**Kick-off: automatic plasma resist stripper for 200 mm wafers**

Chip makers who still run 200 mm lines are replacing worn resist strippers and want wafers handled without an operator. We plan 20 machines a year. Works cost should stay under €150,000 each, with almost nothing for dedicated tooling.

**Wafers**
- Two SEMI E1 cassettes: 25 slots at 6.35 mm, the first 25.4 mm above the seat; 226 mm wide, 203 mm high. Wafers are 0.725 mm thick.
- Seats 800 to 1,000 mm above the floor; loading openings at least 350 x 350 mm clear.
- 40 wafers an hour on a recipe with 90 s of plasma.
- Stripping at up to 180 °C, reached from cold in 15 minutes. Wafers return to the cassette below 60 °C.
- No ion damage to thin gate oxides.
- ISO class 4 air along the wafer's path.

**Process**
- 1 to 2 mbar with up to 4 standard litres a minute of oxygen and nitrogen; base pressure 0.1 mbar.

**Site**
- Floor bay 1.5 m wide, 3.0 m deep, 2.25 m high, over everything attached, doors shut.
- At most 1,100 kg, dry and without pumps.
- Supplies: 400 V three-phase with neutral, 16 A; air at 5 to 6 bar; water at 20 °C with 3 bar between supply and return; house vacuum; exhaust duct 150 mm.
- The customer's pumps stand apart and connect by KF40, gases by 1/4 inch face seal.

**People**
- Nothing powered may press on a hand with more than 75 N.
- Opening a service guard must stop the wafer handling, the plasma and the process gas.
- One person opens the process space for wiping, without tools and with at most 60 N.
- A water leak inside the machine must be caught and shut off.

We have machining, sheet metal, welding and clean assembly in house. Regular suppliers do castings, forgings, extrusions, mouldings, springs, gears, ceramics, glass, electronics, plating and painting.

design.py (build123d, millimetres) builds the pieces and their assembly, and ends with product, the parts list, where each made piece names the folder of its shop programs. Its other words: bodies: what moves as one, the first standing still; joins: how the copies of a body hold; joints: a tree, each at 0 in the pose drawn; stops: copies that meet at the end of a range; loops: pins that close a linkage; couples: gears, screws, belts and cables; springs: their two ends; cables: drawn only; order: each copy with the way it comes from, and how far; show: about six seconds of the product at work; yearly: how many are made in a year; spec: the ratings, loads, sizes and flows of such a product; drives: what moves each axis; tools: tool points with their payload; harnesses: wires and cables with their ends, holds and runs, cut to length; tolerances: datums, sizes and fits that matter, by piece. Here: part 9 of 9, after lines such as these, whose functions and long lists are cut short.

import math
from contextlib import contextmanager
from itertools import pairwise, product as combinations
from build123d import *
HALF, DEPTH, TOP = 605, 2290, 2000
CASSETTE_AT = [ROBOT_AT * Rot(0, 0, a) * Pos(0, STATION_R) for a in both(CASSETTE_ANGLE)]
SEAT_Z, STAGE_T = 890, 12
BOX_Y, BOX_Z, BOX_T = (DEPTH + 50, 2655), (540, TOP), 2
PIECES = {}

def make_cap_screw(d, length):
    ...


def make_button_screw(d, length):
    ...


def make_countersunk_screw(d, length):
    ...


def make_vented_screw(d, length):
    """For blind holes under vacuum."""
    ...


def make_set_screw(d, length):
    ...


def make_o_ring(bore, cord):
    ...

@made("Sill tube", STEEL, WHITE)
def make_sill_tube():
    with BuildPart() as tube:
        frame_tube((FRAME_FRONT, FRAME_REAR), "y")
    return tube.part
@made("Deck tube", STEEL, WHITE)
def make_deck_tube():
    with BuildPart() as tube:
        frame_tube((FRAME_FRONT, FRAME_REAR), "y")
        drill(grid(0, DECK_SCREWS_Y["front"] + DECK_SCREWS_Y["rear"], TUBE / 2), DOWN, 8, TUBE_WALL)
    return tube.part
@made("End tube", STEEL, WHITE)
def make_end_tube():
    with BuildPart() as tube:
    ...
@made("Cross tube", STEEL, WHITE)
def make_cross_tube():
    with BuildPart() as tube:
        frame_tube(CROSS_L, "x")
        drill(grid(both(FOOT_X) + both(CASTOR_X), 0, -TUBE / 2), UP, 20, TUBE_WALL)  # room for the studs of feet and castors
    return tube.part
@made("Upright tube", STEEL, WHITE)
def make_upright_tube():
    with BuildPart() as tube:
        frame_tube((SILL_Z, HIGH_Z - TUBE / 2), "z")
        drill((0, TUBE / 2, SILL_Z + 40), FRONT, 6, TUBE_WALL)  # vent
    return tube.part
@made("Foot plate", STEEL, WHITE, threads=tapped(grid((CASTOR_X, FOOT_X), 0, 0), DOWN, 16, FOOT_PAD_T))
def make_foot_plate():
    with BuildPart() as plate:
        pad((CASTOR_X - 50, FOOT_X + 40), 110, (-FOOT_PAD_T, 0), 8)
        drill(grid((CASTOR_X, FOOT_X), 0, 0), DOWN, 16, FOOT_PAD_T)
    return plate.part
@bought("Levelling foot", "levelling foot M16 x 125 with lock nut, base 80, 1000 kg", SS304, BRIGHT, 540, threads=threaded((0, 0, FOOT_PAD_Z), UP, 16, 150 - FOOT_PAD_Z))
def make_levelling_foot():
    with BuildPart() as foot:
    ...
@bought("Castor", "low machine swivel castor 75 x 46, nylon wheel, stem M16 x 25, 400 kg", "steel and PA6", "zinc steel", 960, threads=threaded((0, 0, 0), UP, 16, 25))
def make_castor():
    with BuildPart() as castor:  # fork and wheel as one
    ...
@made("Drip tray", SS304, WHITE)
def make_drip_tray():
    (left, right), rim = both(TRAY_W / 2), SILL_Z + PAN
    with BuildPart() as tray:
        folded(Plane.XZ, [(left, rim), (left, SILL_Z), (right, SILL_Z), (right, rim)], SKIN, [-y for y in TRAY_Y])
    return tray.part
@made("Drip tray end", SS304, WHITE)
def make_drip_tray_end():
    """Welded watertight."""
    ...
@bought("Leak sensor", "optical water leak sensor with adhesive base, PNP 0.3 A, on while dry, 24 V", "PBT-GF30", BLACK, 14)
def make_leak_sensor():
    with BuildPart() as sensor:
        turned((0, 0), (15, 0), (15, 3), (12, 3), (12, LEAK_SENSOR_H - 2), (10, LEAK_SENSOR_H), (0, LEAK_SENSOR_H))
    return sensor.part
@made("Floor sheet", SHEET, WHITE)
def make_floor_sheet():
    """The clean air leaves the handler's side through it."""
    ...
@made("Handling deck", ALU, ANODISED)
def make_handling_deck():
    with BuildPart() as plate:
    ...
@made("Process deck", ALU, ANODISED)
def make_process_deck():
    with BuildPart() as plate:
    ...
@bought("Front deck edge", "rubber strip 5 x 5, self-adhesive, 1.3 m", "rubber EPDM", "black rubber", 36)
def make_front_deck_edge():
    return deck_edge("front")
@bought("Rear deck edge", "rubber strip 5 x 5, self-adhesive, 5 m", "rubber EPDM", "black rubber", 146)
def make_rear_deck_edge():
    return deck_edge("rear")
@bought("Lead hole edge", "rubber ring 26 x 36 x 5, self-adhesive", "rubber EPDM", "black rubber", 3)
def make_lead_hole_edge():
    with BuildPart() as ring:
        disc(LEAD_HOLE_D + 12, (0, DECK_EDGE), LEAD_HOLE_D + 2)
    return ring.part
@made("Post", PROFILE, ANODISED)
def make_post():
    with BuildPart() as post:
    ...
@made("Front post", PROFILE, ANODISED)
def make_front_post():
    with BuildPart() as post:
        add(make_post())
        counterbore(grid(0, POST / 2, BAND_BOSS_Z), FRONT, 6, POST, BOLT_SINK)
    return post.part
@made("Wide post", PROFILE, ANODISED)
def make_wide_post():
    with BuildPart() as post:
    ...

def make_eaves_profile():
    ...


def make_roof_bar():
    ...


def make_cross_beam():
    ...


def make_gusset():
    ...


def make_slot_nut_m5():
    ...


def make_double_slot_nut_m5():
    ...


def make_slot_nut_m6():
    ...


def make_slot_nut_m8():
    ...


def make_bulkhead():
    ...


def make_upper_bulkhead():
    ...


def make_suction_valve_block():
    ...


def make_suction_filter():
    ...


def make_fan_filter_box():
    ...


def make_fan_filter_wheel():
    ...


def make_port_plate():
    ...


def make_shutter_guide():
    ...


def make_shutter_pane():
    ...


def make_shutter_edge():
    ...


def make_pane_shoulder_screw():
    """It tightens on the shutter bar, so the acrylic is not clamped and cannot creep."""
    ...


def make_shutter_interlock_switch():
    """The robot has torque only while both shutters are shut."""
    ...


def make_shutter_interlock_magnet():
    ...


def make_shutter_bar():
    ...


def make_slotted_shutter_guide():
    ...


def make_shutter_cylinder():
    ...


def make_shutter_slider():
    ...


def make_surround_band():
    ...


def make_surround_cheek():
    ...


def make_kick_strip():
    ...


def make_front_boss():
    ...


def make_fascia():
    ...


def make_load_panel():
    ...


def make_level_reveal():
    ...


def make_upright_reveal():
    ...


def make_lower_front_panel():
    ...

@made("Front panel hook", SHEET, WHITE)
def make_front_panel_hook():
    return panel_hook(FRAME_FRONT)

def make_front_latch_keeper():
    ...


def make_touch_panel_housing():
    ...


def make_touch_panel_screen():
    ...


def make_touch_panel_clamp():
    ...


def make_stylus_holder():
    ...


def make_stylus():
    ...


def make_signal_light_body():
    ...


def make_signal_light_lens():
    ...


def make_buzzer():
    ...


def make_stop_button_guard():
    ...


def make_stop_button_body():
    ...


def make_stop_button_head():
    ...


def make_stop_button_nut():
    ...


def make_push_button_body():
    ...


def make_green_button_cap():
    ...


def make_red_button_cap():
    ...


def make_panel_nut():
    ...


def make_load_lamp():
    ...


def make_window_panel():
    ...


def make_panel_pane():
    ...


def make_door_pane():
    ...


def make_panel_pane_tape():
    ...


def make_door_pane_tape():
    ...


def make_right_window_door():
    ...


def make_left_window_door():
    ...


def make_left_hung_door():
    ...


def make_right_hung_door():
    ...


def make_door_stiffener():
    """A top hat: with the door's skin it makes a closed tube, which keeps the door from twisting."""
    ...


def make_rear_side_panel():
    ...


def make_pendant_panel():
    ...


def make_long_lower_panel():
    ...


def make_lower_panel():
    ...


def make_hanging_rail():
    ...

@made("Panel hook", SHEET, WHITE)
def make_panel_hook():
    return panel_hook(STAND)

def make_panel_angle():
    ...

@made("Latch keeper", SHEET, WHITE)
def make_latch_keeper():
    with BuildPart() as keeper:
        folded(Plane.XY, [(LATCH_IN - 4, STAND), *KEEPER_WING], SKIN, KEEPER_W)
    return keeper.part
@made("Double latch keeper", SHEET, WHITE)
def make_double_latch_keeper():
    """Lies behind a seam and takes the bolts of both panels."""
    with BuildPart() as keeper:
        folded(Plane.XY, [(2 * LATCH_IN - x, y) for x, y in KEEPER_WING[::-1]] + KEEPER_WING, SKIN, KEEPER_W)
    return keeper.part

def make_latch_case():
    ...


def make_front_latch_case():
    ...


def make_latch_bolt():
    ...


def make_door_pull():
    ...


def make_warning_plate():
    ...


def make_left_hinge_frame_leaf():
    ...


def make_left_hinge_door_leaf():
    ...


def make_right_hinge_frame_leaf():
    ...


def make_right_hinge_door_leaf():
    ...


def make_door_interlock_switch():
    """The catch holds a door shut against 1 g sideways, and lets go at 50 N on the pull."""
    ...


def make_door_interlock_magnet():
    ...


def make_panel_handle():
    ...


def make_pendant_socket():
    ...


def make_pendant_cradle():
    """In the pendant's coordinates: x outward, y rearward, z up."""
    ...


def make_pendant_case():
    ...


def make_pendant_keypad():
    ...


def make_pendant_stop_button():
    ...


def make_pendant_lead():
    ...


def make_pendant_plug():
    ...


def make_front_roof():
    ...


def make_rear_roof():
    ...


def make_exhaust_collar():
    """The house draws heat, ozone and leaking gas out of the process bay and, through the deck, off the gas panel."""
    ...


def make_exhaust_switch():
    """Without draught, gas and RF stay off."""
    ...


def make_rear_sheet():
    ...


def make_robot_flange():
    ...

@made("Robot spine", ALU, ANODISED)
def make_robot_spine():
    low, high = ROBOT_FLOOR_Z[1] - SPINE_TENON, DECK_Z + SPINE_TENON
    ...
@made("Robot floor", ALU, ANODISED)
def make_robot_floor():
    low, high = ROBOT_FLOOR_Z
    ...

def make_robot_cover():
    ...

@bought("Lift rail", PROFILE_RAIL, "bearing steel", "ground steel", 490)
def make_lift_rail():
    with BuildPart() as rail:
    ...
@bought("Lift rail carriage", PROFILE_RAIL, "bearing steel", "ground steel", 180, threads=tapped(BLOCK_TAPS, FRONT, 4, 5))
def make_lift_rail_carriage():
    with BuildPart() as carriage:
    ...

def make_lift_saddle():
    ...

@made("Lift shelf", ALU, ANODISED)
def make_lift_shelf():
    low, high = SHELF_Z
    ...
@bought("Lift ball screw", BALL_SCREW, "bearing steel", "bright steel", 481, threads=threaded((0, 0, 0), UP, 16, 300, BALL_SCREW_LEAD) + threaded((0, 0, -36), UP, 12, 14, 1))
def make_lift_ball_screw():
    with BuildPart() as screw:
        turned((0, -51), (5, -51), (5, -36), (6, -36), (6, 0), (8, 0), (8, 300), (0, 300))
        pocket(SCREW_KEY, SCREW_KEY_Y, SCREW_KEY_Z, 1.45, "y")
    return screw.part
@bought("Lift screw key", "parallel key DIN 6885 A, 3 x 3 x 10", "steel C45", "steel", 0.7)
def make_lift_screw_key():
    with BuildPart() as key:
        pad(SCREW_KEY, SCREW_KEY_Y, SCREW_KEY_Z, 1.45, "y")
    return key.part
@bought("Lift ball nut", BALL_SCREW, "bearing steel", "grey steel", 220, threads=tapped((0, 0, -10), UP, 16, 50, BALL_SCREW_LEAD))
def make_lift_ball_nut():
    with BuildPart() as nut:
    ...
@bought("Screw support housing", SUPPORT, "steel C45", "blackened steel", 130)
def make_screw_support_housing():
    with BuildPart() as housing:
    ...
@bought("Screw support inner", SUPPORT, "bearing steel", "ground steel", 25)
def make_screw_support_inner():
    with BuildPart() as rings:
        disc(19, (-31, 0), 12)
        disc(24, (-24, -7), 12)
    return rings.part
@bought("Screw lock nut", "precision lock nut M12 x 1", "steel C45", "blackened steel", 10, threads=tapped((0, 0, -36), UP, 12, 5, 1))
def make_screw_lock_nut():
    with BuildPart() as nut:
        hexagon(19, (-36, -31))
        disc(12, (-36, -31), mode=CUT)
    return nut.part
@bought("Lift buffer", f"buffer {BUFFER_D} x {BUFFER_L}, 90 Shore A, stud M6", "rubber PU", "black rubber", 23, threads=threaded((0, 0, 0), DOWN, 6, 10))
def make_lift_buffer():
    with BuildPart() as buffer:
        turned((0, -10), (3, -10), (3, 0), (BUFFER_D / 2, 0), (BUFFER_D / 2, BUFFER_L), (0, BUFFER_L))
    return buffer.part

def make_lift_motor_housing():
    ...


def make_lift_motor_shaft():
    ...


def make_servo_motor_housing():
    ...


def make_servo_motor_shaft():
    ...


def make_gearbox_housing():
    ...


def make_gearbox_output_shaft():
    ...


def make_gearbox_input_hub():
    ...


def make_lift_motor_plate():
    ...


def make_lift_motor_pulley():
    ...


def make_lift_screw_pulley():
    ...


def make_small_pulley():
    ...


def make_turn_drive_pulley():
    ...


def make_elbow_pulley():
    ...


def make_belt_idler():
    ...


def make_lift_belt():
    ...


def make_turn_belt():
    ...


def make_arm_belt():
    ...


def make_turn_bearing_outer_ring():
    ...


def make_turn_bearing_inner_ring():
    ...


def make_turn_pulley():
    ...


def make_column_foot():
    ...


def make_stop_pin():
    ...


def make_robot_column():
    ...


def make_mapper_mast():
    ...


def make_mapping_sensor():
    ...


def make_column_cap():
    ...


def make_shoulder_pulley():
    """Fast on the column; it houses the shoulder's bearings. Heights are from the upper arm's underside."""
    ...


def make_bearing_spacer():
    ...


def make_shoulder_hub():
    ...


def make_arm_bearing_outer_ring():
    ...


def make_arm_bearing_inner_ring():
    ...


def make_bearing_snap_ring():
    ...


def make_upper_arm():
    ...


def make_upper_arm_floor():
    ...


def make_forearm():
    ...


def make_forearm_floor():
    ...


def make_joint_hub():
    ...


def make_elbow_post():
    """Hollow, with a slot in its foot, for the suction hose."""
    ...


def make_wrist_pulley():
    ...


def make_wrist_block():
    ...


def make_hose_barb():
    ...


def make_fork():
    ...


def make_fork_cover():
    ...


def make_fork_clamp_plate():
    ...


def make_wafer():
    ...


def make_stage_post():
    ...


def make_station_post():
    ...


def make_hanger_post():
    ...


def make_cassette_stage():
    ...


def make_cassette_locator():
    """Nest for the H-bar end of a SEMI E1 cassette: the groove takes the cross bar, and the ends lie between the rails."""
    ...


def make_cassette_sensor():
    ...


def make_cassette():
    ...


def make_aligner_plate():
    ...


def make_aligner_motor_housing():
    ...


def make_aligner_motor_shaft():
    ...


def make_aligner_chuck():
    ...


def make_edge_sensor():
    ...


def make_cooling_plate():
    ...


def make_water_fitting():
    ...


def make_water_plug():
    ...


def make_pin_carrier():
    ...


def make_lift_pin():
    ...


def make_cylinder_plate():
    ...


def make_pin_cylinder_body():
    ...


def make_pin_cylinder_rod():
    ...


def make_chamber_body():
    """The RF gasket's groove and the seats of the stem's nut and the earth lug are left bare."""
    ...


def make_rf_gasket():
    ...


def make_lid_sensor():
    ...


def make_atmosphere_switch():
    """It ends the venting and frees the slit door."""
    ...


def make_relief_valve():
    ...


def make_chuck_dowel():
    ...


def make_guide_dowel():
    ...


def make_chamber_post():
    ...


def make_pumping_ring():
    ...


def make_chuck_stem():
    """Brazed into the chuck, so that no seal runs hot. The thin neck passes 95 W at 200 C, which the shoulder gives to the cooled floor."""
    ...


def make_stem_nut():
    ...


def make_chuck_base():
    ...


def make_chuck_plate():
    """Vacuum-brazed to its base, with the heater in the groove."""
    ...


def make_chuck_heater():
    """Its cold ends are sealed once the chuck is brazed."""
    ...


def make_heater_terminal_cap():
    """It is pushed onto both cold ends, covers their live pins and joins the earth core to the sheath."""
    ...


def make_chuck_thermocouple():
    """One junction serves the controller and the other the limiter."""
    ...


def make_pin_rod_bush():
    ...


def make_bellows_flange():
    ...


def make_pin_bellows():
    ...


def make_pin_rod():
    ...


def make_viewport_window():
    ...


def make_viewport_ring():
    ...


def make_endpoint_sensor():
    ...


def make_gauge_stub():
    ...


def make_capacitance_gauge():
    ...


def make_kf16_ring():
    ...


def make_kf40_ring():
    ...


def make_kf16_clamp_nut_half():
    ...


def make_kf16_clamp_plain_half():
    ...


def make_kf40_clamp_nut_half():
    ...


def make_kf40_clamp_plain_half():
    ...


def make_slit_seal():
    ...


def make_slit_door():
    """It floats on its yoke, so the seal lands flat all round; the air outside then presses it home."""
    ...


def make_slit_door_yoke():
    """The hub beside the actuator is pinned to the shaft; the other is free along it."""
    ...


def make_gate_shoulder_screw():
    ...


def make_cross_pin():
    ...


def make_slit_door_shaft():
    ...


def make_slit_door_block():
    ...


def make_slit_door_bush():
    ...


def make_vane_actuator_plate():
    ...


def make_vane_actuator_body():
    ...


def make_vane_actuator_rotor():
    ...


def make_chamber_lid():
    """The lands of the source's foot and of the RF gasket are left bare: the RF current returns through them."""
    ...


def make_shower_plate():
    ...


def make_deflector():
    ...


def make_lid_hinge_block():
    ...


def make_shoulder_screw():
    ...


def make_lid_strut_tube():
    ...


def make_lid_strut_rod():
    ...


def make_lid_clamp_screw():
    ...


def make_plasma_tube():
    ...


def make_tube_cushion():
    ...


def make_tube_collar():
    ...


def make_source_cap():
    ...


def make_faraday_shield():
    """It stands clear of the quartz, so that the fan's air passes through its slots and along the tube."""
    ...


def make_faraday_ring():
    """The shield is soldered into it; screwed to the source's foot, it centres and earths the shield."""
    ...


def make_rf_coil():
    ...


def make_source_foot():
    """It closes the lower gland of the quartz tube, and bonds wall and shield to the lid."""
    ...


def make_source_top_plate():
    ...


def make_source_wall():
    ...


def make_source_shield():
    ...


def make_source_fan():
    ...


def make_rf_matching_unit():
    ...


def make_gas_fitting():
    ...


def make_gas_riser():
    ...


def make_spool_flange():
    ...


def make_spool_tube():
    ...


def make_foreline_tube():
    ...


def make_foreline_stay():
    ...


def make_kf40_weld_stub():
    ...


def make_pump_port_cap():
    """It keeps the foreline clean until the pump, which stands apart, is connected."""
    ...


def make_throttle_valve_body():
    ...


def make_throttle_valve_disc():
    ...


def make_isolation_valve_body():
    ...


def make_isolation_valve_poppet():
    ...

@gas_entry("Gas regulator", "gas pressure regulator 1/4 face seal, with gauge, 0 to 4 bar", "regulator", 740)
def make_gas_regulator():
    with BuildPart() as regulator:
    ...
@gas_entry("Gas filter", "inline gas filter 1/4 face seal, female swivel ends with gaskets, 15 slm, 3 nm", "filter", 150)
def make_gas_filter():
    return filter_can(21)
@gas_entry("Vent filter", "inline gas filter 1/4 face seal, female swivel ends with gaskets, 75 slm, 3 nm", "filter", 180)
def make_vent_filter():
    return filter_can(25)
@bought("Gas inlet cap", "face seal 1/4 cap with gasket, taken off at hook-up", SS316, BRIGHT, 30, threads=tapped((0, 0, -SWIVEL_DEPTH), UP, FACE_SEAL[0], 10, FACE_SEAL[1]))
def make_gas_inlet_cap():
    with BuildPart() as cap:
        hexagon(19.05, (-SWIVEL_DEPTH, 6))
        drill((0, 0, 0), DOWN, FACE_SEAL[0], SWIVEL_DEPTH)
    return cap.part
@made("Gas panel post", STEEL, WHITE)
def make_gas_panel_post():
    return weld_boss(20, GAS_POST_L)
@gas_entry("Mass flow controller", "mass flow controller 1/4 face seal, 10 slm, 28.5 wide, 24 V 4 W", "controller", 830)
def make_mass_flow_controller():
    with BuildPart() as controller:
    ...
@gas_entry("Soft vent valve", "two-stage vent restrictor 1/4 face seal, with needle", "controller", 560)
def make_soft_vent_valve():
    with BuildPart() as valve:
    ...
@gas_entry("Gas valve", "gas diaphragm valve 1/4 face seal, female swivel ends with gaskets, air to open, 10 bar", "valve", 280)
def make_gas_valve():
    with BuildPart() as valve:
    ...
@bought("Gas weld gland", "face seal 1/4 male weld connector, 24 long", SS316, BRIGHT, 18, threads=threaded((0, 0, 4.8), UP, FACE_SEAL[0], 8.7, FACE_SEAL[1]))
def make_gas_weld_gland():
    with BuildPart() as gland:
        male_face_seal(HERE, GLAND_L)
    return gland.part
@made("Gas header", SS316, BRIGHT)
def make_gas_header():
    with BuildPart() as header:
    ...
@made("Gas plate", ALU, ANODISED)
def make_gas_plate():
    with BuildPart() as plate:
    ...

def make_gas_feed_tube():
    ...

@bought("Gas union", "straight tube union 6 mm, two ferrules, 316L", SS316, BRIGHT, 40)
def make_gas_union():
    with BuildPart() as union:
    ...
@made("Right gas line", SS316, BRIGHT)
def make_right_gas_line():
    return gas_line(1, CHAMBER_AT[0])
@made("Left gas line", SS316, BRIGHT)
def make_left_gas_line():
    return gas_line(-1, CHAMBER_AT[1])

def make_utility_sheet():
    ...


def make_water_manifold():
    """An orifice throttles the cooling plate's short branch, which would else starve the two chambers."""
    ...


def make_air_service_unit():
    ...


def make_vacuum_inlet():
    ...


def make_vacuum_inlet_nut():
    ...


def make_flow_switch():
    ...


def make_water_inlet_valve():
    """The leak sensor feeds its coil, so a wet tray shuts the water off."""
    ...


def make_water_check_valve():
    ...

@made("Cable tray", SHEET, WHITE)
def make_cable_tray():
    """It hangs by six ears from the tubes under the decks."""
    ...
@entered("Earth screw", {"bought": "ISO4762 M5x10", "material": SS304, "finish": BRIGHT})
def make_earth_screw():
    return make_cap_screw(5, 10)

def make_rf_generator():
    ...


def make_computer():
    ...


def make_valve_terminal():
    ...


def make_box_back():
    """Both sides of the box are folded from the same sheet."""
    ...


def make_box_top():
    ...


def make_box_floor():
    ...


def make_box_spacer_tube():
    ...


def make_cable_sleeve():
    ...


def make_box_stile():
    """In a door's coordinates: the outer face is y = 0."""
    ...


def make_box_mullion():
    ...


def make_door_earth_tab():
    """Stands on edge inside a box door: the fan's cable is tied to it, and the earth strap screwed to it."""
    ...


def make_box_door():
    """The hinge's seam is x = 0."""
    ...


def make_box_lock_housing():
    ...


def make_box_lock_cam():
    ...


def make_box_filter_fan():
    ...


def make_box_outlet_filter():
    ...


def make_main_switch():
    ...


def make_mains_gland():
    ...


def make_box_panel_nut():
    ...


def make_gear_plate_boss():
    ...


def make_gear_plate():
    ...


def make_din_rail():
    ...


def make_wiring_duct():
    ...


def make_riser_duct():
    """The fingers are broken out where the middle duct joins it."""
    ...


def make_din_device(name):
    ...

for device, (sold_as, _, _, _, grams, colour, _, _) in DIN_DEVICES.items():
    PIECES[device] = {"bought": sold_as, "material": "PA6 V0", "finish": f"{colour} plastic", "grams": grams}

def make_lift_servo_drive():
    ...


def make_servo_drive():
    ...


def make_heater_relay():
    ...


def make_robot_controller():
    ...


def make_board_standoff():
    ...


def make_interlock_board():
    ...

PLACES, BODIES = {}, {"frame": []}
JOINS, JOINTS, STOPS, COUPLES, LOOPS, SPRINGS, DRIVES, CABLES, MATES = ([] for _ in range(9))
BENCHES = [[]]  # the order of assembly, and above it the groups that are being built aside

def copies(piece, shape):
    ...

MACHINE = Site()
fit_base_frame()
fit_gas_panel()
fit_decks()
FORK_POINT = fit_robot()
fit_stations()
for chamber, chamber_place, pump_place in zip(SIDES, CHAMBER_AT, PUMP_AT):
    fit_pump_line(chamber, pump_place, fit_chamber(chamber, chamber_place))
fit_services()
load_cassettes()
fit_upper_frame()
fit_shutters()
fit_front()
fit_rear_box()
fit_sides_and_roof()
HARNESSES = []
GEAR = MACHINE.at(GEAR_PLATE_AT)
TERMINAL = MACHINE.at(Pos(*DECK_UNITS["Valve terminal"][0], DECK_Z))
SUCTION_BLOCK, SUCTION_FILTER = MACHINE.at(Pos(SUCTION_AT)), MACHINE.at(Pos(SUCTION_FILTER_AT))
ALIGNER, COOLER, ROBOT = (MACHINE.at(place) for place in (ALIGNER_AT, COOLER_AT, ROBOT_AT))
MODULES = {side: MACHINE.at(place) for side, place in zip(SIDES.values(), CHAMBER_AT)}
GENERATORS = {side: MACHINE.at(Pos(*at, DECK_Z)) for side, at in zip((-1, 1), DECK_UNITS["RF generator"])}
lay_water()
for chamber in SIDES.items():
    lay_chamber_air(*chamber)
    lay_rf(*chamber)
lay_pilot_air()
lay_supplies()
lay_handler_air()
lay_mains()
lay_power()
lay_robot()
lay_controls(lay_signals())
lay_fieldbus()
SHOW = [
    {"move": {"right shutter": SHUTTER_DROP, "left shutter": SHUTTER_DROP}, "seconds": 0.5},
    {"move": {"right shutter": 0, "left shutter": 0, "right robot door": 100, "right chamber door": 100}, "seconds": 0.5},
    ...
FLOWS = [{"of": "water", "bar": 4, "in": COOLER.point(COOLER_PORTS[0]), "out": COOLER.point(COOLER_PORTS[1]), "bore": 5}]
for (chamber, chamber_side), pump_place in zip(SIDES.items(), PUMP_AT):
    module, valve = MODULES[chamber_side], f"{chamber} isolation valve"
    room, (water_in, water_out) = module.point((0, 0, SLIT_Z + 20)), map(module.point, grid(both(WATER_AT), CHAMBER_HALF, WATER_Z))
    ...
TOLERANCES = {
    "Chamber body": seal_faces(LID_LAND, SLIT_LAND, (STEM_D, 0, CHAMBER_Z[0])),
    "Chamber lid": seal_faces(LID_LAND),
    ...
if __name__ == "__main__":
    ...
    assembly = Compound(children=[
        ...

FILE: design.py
        *copies("Lift saddle", make_lift_saddle()),  # Lift saddle
        *copies("Lift motor plate", make_lift_motor_plate()),  # Lift motor plate
        *copies("Lift motor housing", make_lift_motor_housing()),  # Lift motor housing
        *copies("Lift motor shaft", make_lift_motor_shaft()),  # Lift motor shaft
        *copies("Lift motor pulley", make_lift_motor_pulley()),  # Lift motor pulley
        *copies("Lift screw pulley", make_lift_screw_pulley()),  # Lift screw pulley
        *copies("Lift belt", make_lift_belt()),  # Lift belt
        *copies("Gearbox housing", make_gearbox_housing()),  # Gearbox housing
        *copies("Gearbox output shaft", make_gearbox_output_shaft()),  # Gearbox output shaft
        *copies("Gearbox input hub", make_gearbox_input_hub()),  # Gearbox input hub
        *copies("Servo motor housing", make_servo_motor_housing()),  # Servo motor housing
        *copies("Servo motor shaft", make_servo_motor_shaft()),  # Servo motor shaft
        *copies("Turn drive pulley", make_turn_drive_pulley()),  # Turn drive pulley
        *copies("Turn bearing outer ring", make_turn_bearing_outer_ring()),  # Turn bearing outer ring
        *copies("Turn bearing inner ring", make_turn_bearing_inner_ring()),  # Turn bearing inner ring
        *copies("Stop pin", make_stop_pin()),  # Stop pin
        *copies("Turn pulley", make_turn_pulley()),  # Turn pulley
        *copies("Belt idler", make_belt_idler()),  # Belt idler
        *copies("Turn belt", make_turn_belt()),  # Turn belt
        *copies("Column foot", make_column_foot()),  # Column foot
        *copies("Robot column", make_robot_column()),  # Robot column
        *copies("Robot flange", make_robot_flange()),  # Robot flange
        *copies("Shoulder pulley", make_shoulder_pulley()),  # Shoulder pulley
        *copies("Arm bearing outer ring", make_arm_bearing_outer_ring()),  # Arm bearing outer ring
        *copies("Arm bearing inner ring", make_arm_bearing_inner_ring()),  # Arm bearing inner ring
        *copies("Bearing spacer", make_bearing_spacer()),  # Bearing spacer
        *copies("Shoulder hub", make_shoulder_hub()),  # Shoulder hub
        *copies("Upper arm", make_upper_arm()),  # Upper arm
        *copies("Bearing snap ring", make_bearing_snap_ring()),  # Bearing snap ring
        *copies("Joint hub", make_joint_hub()),  # Joint hub
        *copies("Elbow pulley", make_elbow_pulley()),  # Elbow pulley
        *copies("Arm belt", make_arm_belt()),  # Arm belt
        *copies("Upper arm floor", make_upper_arm_floor()),  # Upper arm floor
        *copies("Elbow post", make_elbow_post()),  # Elbow post
        *copies("Forearm floor", make_forearm_floor()),  # Forearm floor
        *copies("Small pulley", make_small_pulley()),  # Small pulley
        *copies("Forearm", make_forearm()),  # Forearm
        *copies("Wrist pulley", make_wrist_pulley()),  # Wrist pulley
        *copies("Wrist block", make_wrist_block()),  # Wrist block
        *copies("Hose barb", make_hose_barb()),  # Hose barb
        *copies("Column cap", make_column_cap()),  # Column cap
        *copies("Mapper mast", make_mapper_mast()),  # Mapper mast
        *copies("Mapping sensor", make_mapping_sensor()),  # Mapping sensor
        *copies("Hanger post", make_hanger_post()),  # Hanger post
        *copies("Robot cover", make_robot_cover()),  # Robot cover
        *copies("Fork", make_fork()),  # Fork
        *copies("Fork cover", make_fork_cover()),  # Fork cover
        *copies("Fork clamp plate", make_fork_clamp_plate()),  # Fork clamp plate
        *copies("Wafer", make_wafer()),  # Wafer
        *copies("Cassette stage", make_cassette_stage()),  # Cassette stage
        *copies("Stage post", make_stage_post()),  # Stage post
        *copies("Cassette locator", make_cassette_locator()),  # Cassette locator
        *copies("Cassette sensor", make_cassette_sensor()),  # Cassette sensor
        *copies("Aligner plate", make_aligner_plate()),  # Aligner plate
        *copies("Aligner motor housing", make_aligner_motor_housing()),  # Aligner motor housing
        *copies("Aligner motor shaft", make_aligner_motor_shaft()),  # Aligner motor shaft
        *copies("Aligner chuck", make_aligner_chuck()),  # Aligner chuck
        *copies("Edge sensor", make_edge_sensor()),  # Edge sensor
        *copies("Station post", make_station_post()),  # Station post
        *copies("Cooling plate", make_cooling_plate()),  # Cooling plate
        *copies("Water fitting", make_water_fitting()),  # Water fitting
        *copies("Water plug", make_water_plug()),  # Water plug
        *copies("Pin cylinder body", make_pin_cylinder_body()),  # Pin cylinder body
        *copies("Pin cylinder rod", make_pin_cylinder_rod()),  # Pin cylinder rod
        *copies("Cylinder plate", make_cylinder_plate()),  # Cylinder plate
        *copies("Pin carrier", make_pin_carrier()),  # Pin carrier
        *copies("Lift pin", make_lift_pin()),  # Lift pin
        *copies("Chamber body", make_chamber_body()),  # Chamber body
        *copies("Pin rod bush", make_pin_rod_bush()),  # Pin rod bush
        *copies("Chuck dowel", make_chuck_dowel()),  # Chuck dowel
        *copies("Guide dowel", make_guide_dowel()),  # Guide dowel
        *copies("Gas fitting", make_gas_fitting()),  # Gas fitting
        *copies("Gas feed tube", make_gas_feed_tube()),  # Gas feed tube
        *copies("Bellows flange", make_bellows_flange()),  # Bellows flange
        *copies("Pin bellows", make_pin_bellows()),  # Pin bellows
        *copies("Pin rod", make_pin_rod()),  # Pin rod
        *copies("Chuck base", make_chuck_base()),  # Chuck base
        *copies("Chuck heater", make_chuck_heater()),  # Chuck heater
        *copies("Chuck plate", make_chuck_plate()),  # Chuck plate
        *copies("Chuck stem", make_chuck_stem()),  # Chuck stem
        *copies("Chuck thermocouple", make_chuck_thermocouple()),  # Chuck thermocouple
        *copies("Stem nut", make_stem_nut()),  # Stem nut
        *copies("Heater terminal cap", make_heater_terminal_cap()),  # Heater terminal cap
        *copies("Pumping ring", make_pumping_ring()),  # Pumping ring
        *copies("Viewport window", make_viewport_window()),  # Viewport window
        *copies("Viewport ring", make_viewport_ring()),  # Viewport ring
        *copies("Endpoint sensor", make_endpoint_sensor()),  # Endpoint sensor
        *copies("Gauge stub", make_gauge_stub()),  # Gauge stub
        *copies("KF16 ring", make_kf16_ring()),  # KF16 ring
        *copies("Capacitance gauge", make_capacitance_gauge()),  # Capacitance gauge
        *copies("KF16 clamp nut half", make_kf16_clamp_nut_half()),  # KF16 clamp nut half
        *copies("KF16 clamp plain half", make_kf16_clamp_plain_half()),  # KF16 clamp plain half
        *copies("Atmosphere switch", make_atmosphere_switch()),  # Atmosphere switch
        *copies("Relief valve", make_relief_valve()),  # Relief valve
        *copies("Spool tube", make_spool_tube()),  # Spool tube
        *copies("Spool flange", make_spool_flange()),  # Spool flange
        *copies("KF40 weld stub", make_kf40_weld_stub()),  # KF40 weld stub
        *copies("Chamber post", make_chamber_post()),  # Chamber post

        *copies("Slit door block", make_slit_door_block()),  # Slit door block
        *copies("Slit door bush", make_slit_door_bush()),  # Slit door bush
        *copies("Slit door", make_slit_door()),  # Slit door
        *copies("Slit seal", make_slit_seal()),  # Slit seal
        *copies("Slit door yoke", make_slit_door_yoke()),  # Slit door yoke
        *copies("Gate shoulder screw", make_gate_shoulder_screw()),  # Gate shoulder screw
        *copies("Slit door shaft", make_slit_door_shaft()),  # Slit door shaft
        *copies("Vane actuator plate", make_vane_actuator_plate()),  # Vane actuator plate
        *copies("Vane actuator body", make_vane_actuator_body()),  # Vane actuator body
        *copies("Vane actuator rotor", make_vane_actuator_rotor()),  # Vane actuator rotor
        *copies("Cross pin", make_cross_pin()),  # Cross pin
        *copies("RF gasket", make_rf_gasket()),  # RF gasket
        *copies("Lid sensor", make_lid_sensor()),  # Lid sensor
        *copies("Chamber lid", make_chamber_lid()),  # Chamber lid
        *copies("Shower plate", make_shower_plate()),  # Shower plate
        *copies("Deflector", make_deflector()),  # Deflector
        *copies("Tube cushion", make_tube_cushion()),  # Tube cushion
        *copies("Source foot", make_source_foot()),  # Source foot
        *copies("Plasma tube", make_plasma_tube()),  # Plasma tube
        *copies("Faraday ring", make_faraday_ring()),  # Faraday ring
        *copies("Faraday shield", make_faraday_shield()),  # Faraday shield
        *copies("Source wall", make_source_wall()),  # Source wall
        *copies("RF matching unit", make_rf_matching_unit()),  # RF matching unit
        *copies("RF coil", make_rf_coil()),  # RF coil
        *copies("Source cap", make_source_cap()),  # Source cap
        *copies("Tube collar", make_tube_collar()),  # Tube collar
        *copies("Source top plate", make_source_top_plate()),  # Source top plate
        *copies("Source shield", make_source_shield()),  # Source shield
        *copies("Source fan", make_source_fan()),  # Source fan
        *copies("Gas riser", make_gas_riser()),  # Gas riser
        *copies("Lid hinge block", make_lid_hinge_block()),  # Lid hinge block
        *copies("Shoulder screw", make_shoulder_screw()),  # Shoulder screw
        *copies("Lid strut tube", make_lid_strut_tube()),  # Lid strut tube
        *copies("Lid strut rod", make_lid_strut_rod()),  # Lid strut rod
        *copies("Lid clamp screw", make_lid_clamp_screw()),  # Lid clamp screw
        *copies("KF40 ring", make_kf40_ring()),  # KF40 ring
        *copies("Throttle valve body", make_throttle_valve_body()),  # Throttle valve body
        *copies("Throttle valve disc", make_throttle_valve_disc()),  # Throttle valve disc
        *copies("KF40 clamp nut half", make_kf40_clamp_nut_half()),  # KF40 clamp nut half
        *copies("KF40 clamp plain half", make_kf40_clamp_plain_half()),  # KF40 clamp plain half
        *copies("Isolation valve body", make_isolation_valve_body()),  # Isolation valve body
        *copies("Isolation valve poppet", make_isolation_valve_poppet()),  # Isolation valve poppet
        *copies("Foreline tube", make_foreline_tube()),  # Foreline tube
        *copies("Foreline stay", make_foreline_stay()),  # Foreline stay
        *copies("RF generator", make_rf_generator()),  # RF generator
        *copies("Computer", make_computer()),  # Computer
        *copies("Valve terminal", make_valve_terminal()),  # Valve terminal
        *copies("Utility sheet", make_utility_sheet()),  # Utility sheet
        *copies("Water manifold", make_water_manifold()),  # Water manifold
        *copies("Flow switch", make_flow_switch()),  # Flow switch
        *copies("Water check valve", make_water_check_valve()),  # Water check valve
        *copies("Water inlet valve", make_water_inlet_valve()),  # Water inlet valve
        *copies("Vacuum inlet", make_vacuum_inlet()),  # Vacuum inlet
        *copies("Vacuum inlet nut", make_vacuum_inlet_nut()),  # Vacuum inlet nut
        *copies("Air service unit", make_air_service_unit()),  # Air service unit
        *copies("Pump port cap", make_pump_port_cap()),  # Pump port cap
        *copies("Cassette", make_cassette()),  # Cassette
        *copies("Slot nut M6", make_slot_nut_m6()),  # Slot nut M6
        *copies("Double slot nut M5", make_double_slot_nut_m5()),  # Double slot nut M5
        *copies("Slot nut M5", make_slot_nut_m5()),  # Slot nut M5
        *copies("Slot nut M8", make_slot_nut_m8()),  # Slot nut M8
        *copies("Cross beam", make_cross_beam()),  # Cross beam
        *copies("Gusset", make_gusset()),  # Gusset
        *copies("Bulkhead", make_bulkhead()),  # Bulkhead
        *copies("Upper bulkhead", make_upper_bulkhead()),  # Upper bulkhead
        *copies("Suction valve block", make_suction_valve_block()),  # Suction valve block
        *copies("Suction filter", make_suction_filter()),  # Suction filter
        *copies("Eaves profile", make_eaves_profile()),  # Eaves profile
        *copies("Roof bar", make_roof_bar()),  # Roof bar
        *copies("Fan filter box", make_fan_filter_box()),  # Fan filter box
        *copies("Fan filter wheel", make_fan_filter_wheel()),  # Fan filter wheel
        *copies("Port plate", make_port_plate()),  # Port plate
        *copies("Slotted shutter guide", make_slotted_shutter_guide()),  # Slotted shutter guide
        *copies("Shutter cylinder", make_shutter_cylinder()),  # Shutter cylinder
        *copies("Shutter slider", make_shutter_slider()),  # Shutter slider
        *copies("Shutter bar", make_shutter_bar()),  # Shutter bar
        *copies("Shutter interlock magnet", make_shutter_interlock_magnet()),  # Shutter interlock magnet
        *copies("Shutter interlock switch", make_shutter_interlock_switch()),  # Shutter interlock switch
        *copies("Shutter guide", make_shutter_guide()),  # Shutter guide
        *copies("Shutter pane", make_shutter_pane()),  # Shutter pane
        *copies("Shutter edge", make_shutter_edge()),  # Shutter edge
        *copies("Pane shoulder screw", make_pane_shoulder_screw()),  # Pane shoulder screw
        *copies("Front latch keeper", make_front_latch_keeper()),  # Front latch keeper
        *copies("Kick strip", make_kick_strip()),  # Kick strip
        *copies("Surround band", make_surround_band()),  # Surround band
        *copies("Front boss", make_front_boss()),  # Front boss
        *copies("Surround cheek", make_surround_cheek()),  # Surround cheek
        *copies("Front latch case", make_front_latch_case()),  # Front latch case
        *copies("Latch bolt", make_latch_bolt()),  # Latch bolt
        *copies("Lower front panel", make_lower_front_panel()),  # Lower front panel
        *copies("Hanging rail", make_hanging_rail()),  # Hanging rail
        *copies("Load panel", make_load_panel()),  # Load panel
        *copies("Level reveal", make_level_reveal()),  # Level reveal
        *copies("Upright reveal", make_upright_reveal()),  # Upright reveal
        *copies("Push button body", make_push_button_body()),  # Push button body
        *copies("Green button cap", make_green_button_cap()),  # Green button cap
        *copies("Panel nut", make_panel_nut()),  # Panel nut
        *copies("Load lamp", make_load_lamp()),  # Load lamp
        *copies("Fascia", make_fascia()),  # Fascia
        *copies("Touch panel housing", make_touch_panel_housing()),  # Touch panel housing
        *copies("Touch panel screen", make_touch_panel_screen()),  # Touch panel screen
        *copies("Touch panel clamp", make_touch_panel_clamp()),  # Touch panel clamp
        *copies("Signal light body", make_signal_light_body()),  # Signal light body
        *copies("Signal light lens", make_signal_light_lens()),  # Signal light lens
        *copies("Buzzer", make_buzzer()),  # Buzzer
        *copies("Stop button guard", make_stop_button_guard()),  # Stop button guard
        *copies("Stop button body", make_stop_button_body()),  # Stop button body
        *copies("Stop button head", make_stop_button_head()),  # Stop button head
        *copies("Stop button nut", make_stop_button_nut()),  # Stop button nut
        *copies("Red button cap", make_red_button_cap()),  # Red button cap
        *copies("Stylus holder", make_stylus_holder()),  # Stylus holder
        *copies("Stylus", make_stylus()),  # Stylus
        *copies("Box back", make_box_back()),  # Box back
        *copies("Box spacer tube", make_box_spacer_tube()),  # Box spacer tube
        *copies("Cable sleeve", make_cable_sleeve()),  # Cable sleeve
        *copies("Rear sheet", make_rear_sheet()),  # Rear sheet
        *copies("Gear plate boss", make_gear_plate_boss()),  # Gear plate boss
        *copies("Box floor", make_box_floor()),  # Box floor
        *copies("Box top", make_box_top()),  # Box top
        *copies("Box stile", make_box_stile()),  # Box stile
        *copies("Main switch", make_main_switch()),  # Main switch
        *copies("Box panel nut", make_box_panel_nut()),  # Box panel nut
        *copies("Mains gland", make_mains_gland()),  # Mains gland
        *copies("Gear plate", make_gear_plate()),  # Gear plate
        *copies("DIN rail", make_din_rail()),  # DIN rail
        *copies("Rail end clamp", make_din_device("Rail end clamp")),  # Rail end clamp
        *copies("Main breaker", make_din_device("Main breaker")),  # Main breaker
        *copies("Branch breaker", make_din_device("Branch breaker")),  # Branch breaker
        *copies("Heater breaker", make_din_device("Heater breaker")),  # Heater breaker
        *copies("Contactor", make_din_device("Contactor")),  # Contactor
        *copies("Mains filter", make_din_device("Mains filter")),  # Mains filter
        *copies("Power supply", make_din_device("Power supply")),  # Power supply
        *copies("PLC", make_din_device("PLC")),  # PLC
        *copies("PLC digital module", make_din_device("PLC digital module")),  # PLC digital module
        *copies("PLC analogue module", make_din_device("PLC analogue module")),  # PLC analogue module
        *copies("Safety relay", make_din_device("Safety relay")),  # Safety relay
        *copies("Temperature limiter", make_din_device("Temperature limiter")),  # Temperature limiter
        *copies("Stepper drive", make_din_device("Stepper drive")),  # Stepper drive
        *copies("Power terminal group", make_din_device("Power terminal group")),  # Power terminal group
        *copies("Signal terminal group", make_din_device("Signal terminal group")),  # Signal terminal group
        *copies("Earth terminal group", make_din_device("Earth terminal group")),  # Earth terminal group
        *copies("Wiring duct", make_wiring_duct()),  # Wiring duct
        *copies("Riser duct", make_riser_duct()),  # Riser duct
        *copies("Lift servo drive", make_lift_servo_drive()),  # Lift servo drive
        *copies("Servo drive", make_servo_drive()),  # Servo drive
        *copies("Heater relay", make_heater_relay()),  # Heater relay
        *copies("Robot controller", make_robot_controller()),  # Robot controller
        *copies("Board standoff", make_board_standoff()),  # Board standoff
        *copies("Interlock board", make_interlock_board()),  # Interlock board
        *copies("Box mullion", make_box_mullion()),  # Box mullion
        *copies("Left hinge frame leaf", make_left_hinge_frame_leaf()),  # Left hinge frame leaf
        *copies("Box door", make_box_door()),  # Box door
        *copies("Left hinge door leaf", make_left_hinge_door_leaf()),  # Left hinge door leaf
        *copies("Door earth tab", make_door_earth_tab()),  # Door earth tab
        *copies("Box lock housing", make_box_lock_housing()),  # Box lock housing
        *copies("Box lock cam", make_box_lock_cam()),  # Box lock cam
        *copies("Box filter fan", make_box_filter_fan()),  # Box filter fan
        *copies("Box outlet filter", make_box_outlet_filter()),  # Box outlet filter
        *copies("Right hinge frame leaf", make_right_hinge_frame_leaf()),  # Right hinge frame leaf
        *copies("Right hinge door leaf", make_right_hinge_door_leaf()),  # Right hinge door leaf
        *copies("Latch case", make_latch_case()),  # Latch case
        *copies("Long lower panel", make_long_lower_panel()),  # Long lower panel
        *copies("Lower panel", make_lower_panel()),  # Lower panel
        *copies("Window panel", make_window_panel()),  # Window panel
        *copies("Panel angle", make_panel_angle()),  # Panel angle
        *copies("Panel pane tape", make_panel_pane_tape()),  # Panel pane tape
        *copies("Panel pane", make_panel_pane()),  # Panel pane
        *copies("Pendant panel", make_pendant_panel()),  # Pendant panel
        *copies("Pendant cradle", make_pendant_cradle()),  # Pendant cradle
        *copies("Panel handle", make_panel_handle()),  # Panel handle
        *copies("Pendant socket", make_pendant_socket()),  # Pendant socket
        *copies("Door interlock switch", make_door_interlock_switch()),  # Door interlock switch
        *copies("Right window door", make_right_window_door()),  # Right window door
        *copies("Door stiffener", make_door_stiffener()),  # Door stiffener
        *copies("Door pull", make_door_pull()),  # Door pull
        *copies("Door interlock magnet", make_door_interlock_magnet()),  # Door interlock magnet
        *copies("Door pane tape", make_door_pane_tape()),  # Door pane tape
        *copies("Door pane", make_door_pane()),  # Door pane
        *copies("Warning plate", make_warning_plate()),  # Warning plate
        *copies("Left hung door", make_left_hung_door()),  # Left hung door
        *copies("Right hung door", make_right_hung_door()),  # Right hung door
        *copies("Rear side panel", make_rear_side_panel()),  # Rear side panel
        *copies("Left window door", make_left_window_door()),  # Left window door
        *copies("Front roof", make_front_roof()),  # Front roof
        *copies("Rear roof", make_rear_roof()),  # Rear roof
        *copies("Exhaust collar", make_exhaust_collar()),  # Exhaust collar
        *copies("Exhaust switch", make_exhaust_switch()),  # Exhaust switch
        *copies("Pendant case", make_pendant_case()),  # Pendant case
        *copies("Pendant keypad", make_pendant_keypad()),  # Pendant keypad
        *copies("Pendant stop button", make_pendant_stop_button()),  # Pendant stop button
        *copies("Pendant lead", make_pendant_lead()),  # Pendant lead
        *copies("Pendant plug", make_pendant_plug()),  # Pendant plug
        *copies("Button screw M3x6", make_button_screw(3, 6)),  # Button screw M3x6
        *copies("Button screw M4x6", make_button_screw(4, 6)),  # Button screw M4x6
        *copies("Button screw M4x8", make_button_screw(4, 8)),  # Button screw M4x8
        *copies("Button screw M4x10", make_button_screw(4, 10)),  # Button screw M4x10
        *copies("Button screw M4x12", make_button_screw(4, 12)),  # Button screw M4x12
        *copies("Button screw M5x10", make_button_screw(5, 10)),  # Button screw M5x10
        *copies("Button screw M5x16", make_button_screw(5, 16)),  # Button screw M5x16
        *copies("Button screw M6x12", make_button_screw(6, 12)),  # Button screw M6x12
        *copies("Cap screw M3x8", make_cap_screw(3, 8)),  # Cap screw M3x8
        *copies("Cap screw M3x10", make_cap_screw(3, 10)),  # Cap screw M3x10
        *copies("Cap screw M3x12", make_cap_screw(3, 12)),  # Cap screw M3x12
        *copies("Cap screw M3x16", make_cap_screw(3, 16)),  # Cap screw M3x16
        *copies("Cap screw M4x8", make_cap_screw(4, 8)),  # Cap screw M4x8
        *copies("Cap screw M4x12", make_cap_screw(4, 12)),  # Cap screw M4x12
        *copies("Cap screw M4x16", make_cap_screw(4, 16)),  # Cap screw M4x16
        *copies("Cap screw M4x20", make_cap_screw(4, 20)),  # Cap screw M4x20
        *copies("Cap screw M4x30", make_cap_screw(4, 30)),  # Cap screw M4x30
        *copies("Cap screw M4x35", make_cap_screw(4, 35)),  # Cap screw M4x35
        *copies("Cap screw M5x12", make_cap_screw(5, 12)),  # Cap screw M5x12
        *copies("Cap screw M5x16", make_cap_screw(5, 16)),  # Cap screw M5x16
        *copies("Cap screw M5x20", make_cap_screw(5, 20)),  # Cap screw M5x20
        *copies("Cap screw M5x30", make_cap_screw(5, 30)),  # Cap screw M5x30
        *copies("Cap screw M6x12", make_cap_screw(6, 12)),  # Cap screw M6x12
        *copies("Cap screw M6x16", make_cap_screw(6, 16)),  # Cap screw M6x16
        *copies("Cap screw M6x20", make_cap_screw(6, 20)),  # Cap screw M6x20
        *copies("Cap screw M6x25", make_cap_screw(6, 25)),  # Cap screw M6x25
        *copies("Cap screw M6x45", make_cap_screw(6, 45)),  # Cap screw M6x45
        *copies("Cap screw M8x16", make_cap_screw(8, 16)),  # Cap screw M8x16
        *copies("Cap screw M8x30", make_cap_screw(8, 30)),  # Cap screw M8x30
        *copies("Cap screw M8x45", make_cap_screw(8, 45)),  # Cap screw M8x45
        *copies("Cap screw M8x60", make_cap_screw(8, 60)),  # Cap screw M8x60
        *copies("Countersunk screw M4x16", make_countersunk_screw(4, 16)),  # Countersunk screw M4x16
        *copies("O-ring 8x2", make_o_ring(8, 2)),  # O-ring 8x2
        *copies("O-ring 20x3", make_o_ring(20, 3)),  # O-ring 20x3
        *copies("O-ring 24x3", make_o_ring(24, 3)),  # O-ring 24x3
        *copies("O-ring 28.5x2", make_o_ring(28.5, 2)),  # O-ring 28.5x2
        *copies("O-ring 46x3", make_o_ring(46, 3)),  # O-ring 46x3
        *copies("O-ring 99x4", make_o_ring(99, 4)),  # O-ring 99x4
        *copies("O-ring 304x5", make_o_ring(304, 5)),  # O-ring 304x5
        *copies("Set screw M4x8", make_set_screw(4, 8)),  # Set screw M4x8
        *copies("Vented screw M4x12", make_vented_screw(4, 12)),  # Vented screw M4x12
        *copies("Vented screw M6x16", make_vented_screw(6, 16)),  # Vented screw M6x16
    ])

product = {
    "name": "Automatic two-chamber plasma resist stripper for 200 mm wafers",
    "yearly": 20,

    "pieces": PIECES,
    "bodies": BODIES,
    "joins": JOINS,
    "joints": JOINTS,
    "stops": STOPS,
    "couples": COUPLES,
    "loops": LOOPS,
    "springs": SPRINGS,
    "drives": DRIVES,
    "tools": [{"on": "Fork-1", "at": FORK_POINT, "payload_kg": 0.1}],
    # Supplies
    #   Mains 400 V 3N, 16 A: gland, main switch, main breaker, filter (Mains wiring); earth to gear plate, frame, chambers, heaters and box doors (Power cables)
    #   230 V switched, 3 x 12 A: behind two contactors in series, which the first safety relay holds; three branch breakers of 10 A and two heater breakers of 10 A, 30 mA
    #   230 V steady, 3 A: the fourth branch breaker, for the 24 V supply and the fans
    #   24 V DC, 13 of 20 A: rail power supply, over the electronic fuses of the signal terminals
    # Loads, each with its drive or input and its harness
    #   RF generators, 2 x 7 A: branches 1 and 2 (Power cables); set point from the analogue modules, release from the interlock board (Signal cables)
    #   Matching units and coils, 1 kW each: generators (RF cable, tuning cable); source fans, 0.4 A: matching units (source fan lead)
    #   Chuck heaters, 2 x 4.3 A: heater breakers, limiter, heater relays (Power cables); thermocouples: limiter and third analogue module (Signal cables)
    #   Lift motor with brake 2.8 A, turn and reach motors 0.9 A: branch 3, servo drives; mapping sensor: robot controller (Robot cables)
    #   Filter unit 0.6 A, box fans 2 x 0.1 A: branch 4 (Power cables)
    # and by the Signal cables
    #   Aligner motor 1.5 A: stepper drive; edge sensor: PLC and third analogue module
    #   Valve terminal 0.6 A, for slit doors, pins, isolation and gas valves: digital modules; the gas valves' release from the interlock board
    #   Suction and shutter valves 0.3 A, signal light, buzzer and lamps; vacuum, atmosphere, reed and cassette switches, load buttons: digital modules
    #   Mass flow controllers 4 x 0.2 A, throttles 2 x 0.6 A, gauges, endpoint sensors: analogue modules
    #   Gauges' set points, lid sensors and water flow switches: interlock board
    #   Stop buttons on fascia and pendant, start and off buttons: first safety relay, which also feeds the second
    #   Six door switches in series: second safety relay, for the air dump valve, 0.2 A, the third relay and, through the exhaust switch, the interlock board
    #   Two shutter switches in series: third safety relay, for the drives' torque and the stepper drive's 24 V
    #   Water inlet valve 0.2 A: leak sensor, which the PLC also reads
    #   Computer 2 A, touch panel 1 A: 24 V; Ethernet from the computer to the panel and the robot controller
    "cables": CABLES,
    "harnesses": [harness.entry() for harness in HARNESSES],
    "order": BENCHES[0],
    "show": SHOW,
    "tolerances": TOLERANCES,
    "spec": {
        "size": [None, BOX_Y[1], TOP],
        "grams": 950000,
        "volts": 400, "watts": 7000, "wafer": 200, "range_c": [20, 200], "mbar": 0.05, "bar": 6,
        "vacuum": ["Chamber body-1", "Chamber body-2"], "meets": ["O2 plasma"],
        "hot": {"Chuck heater-1": 230, "Chuck heater-2": 230},
        "flows": FLOWS,
        "loads": [{"in": copy, "bar": 6} for copy in ("Cooling plate-1", "Water manifold-2", "RF coil-1")]
                 + [{"on": "Cassette stage-1", "newtons": 150, "way": [0, 0, -1], "at": MACHINE.at(CASSETTE_AT[0]).point((0, 0, SEAT_Z))}],
        "mates": MATES + [["Cassette-1", "wafer slots 200"]],
    },
}
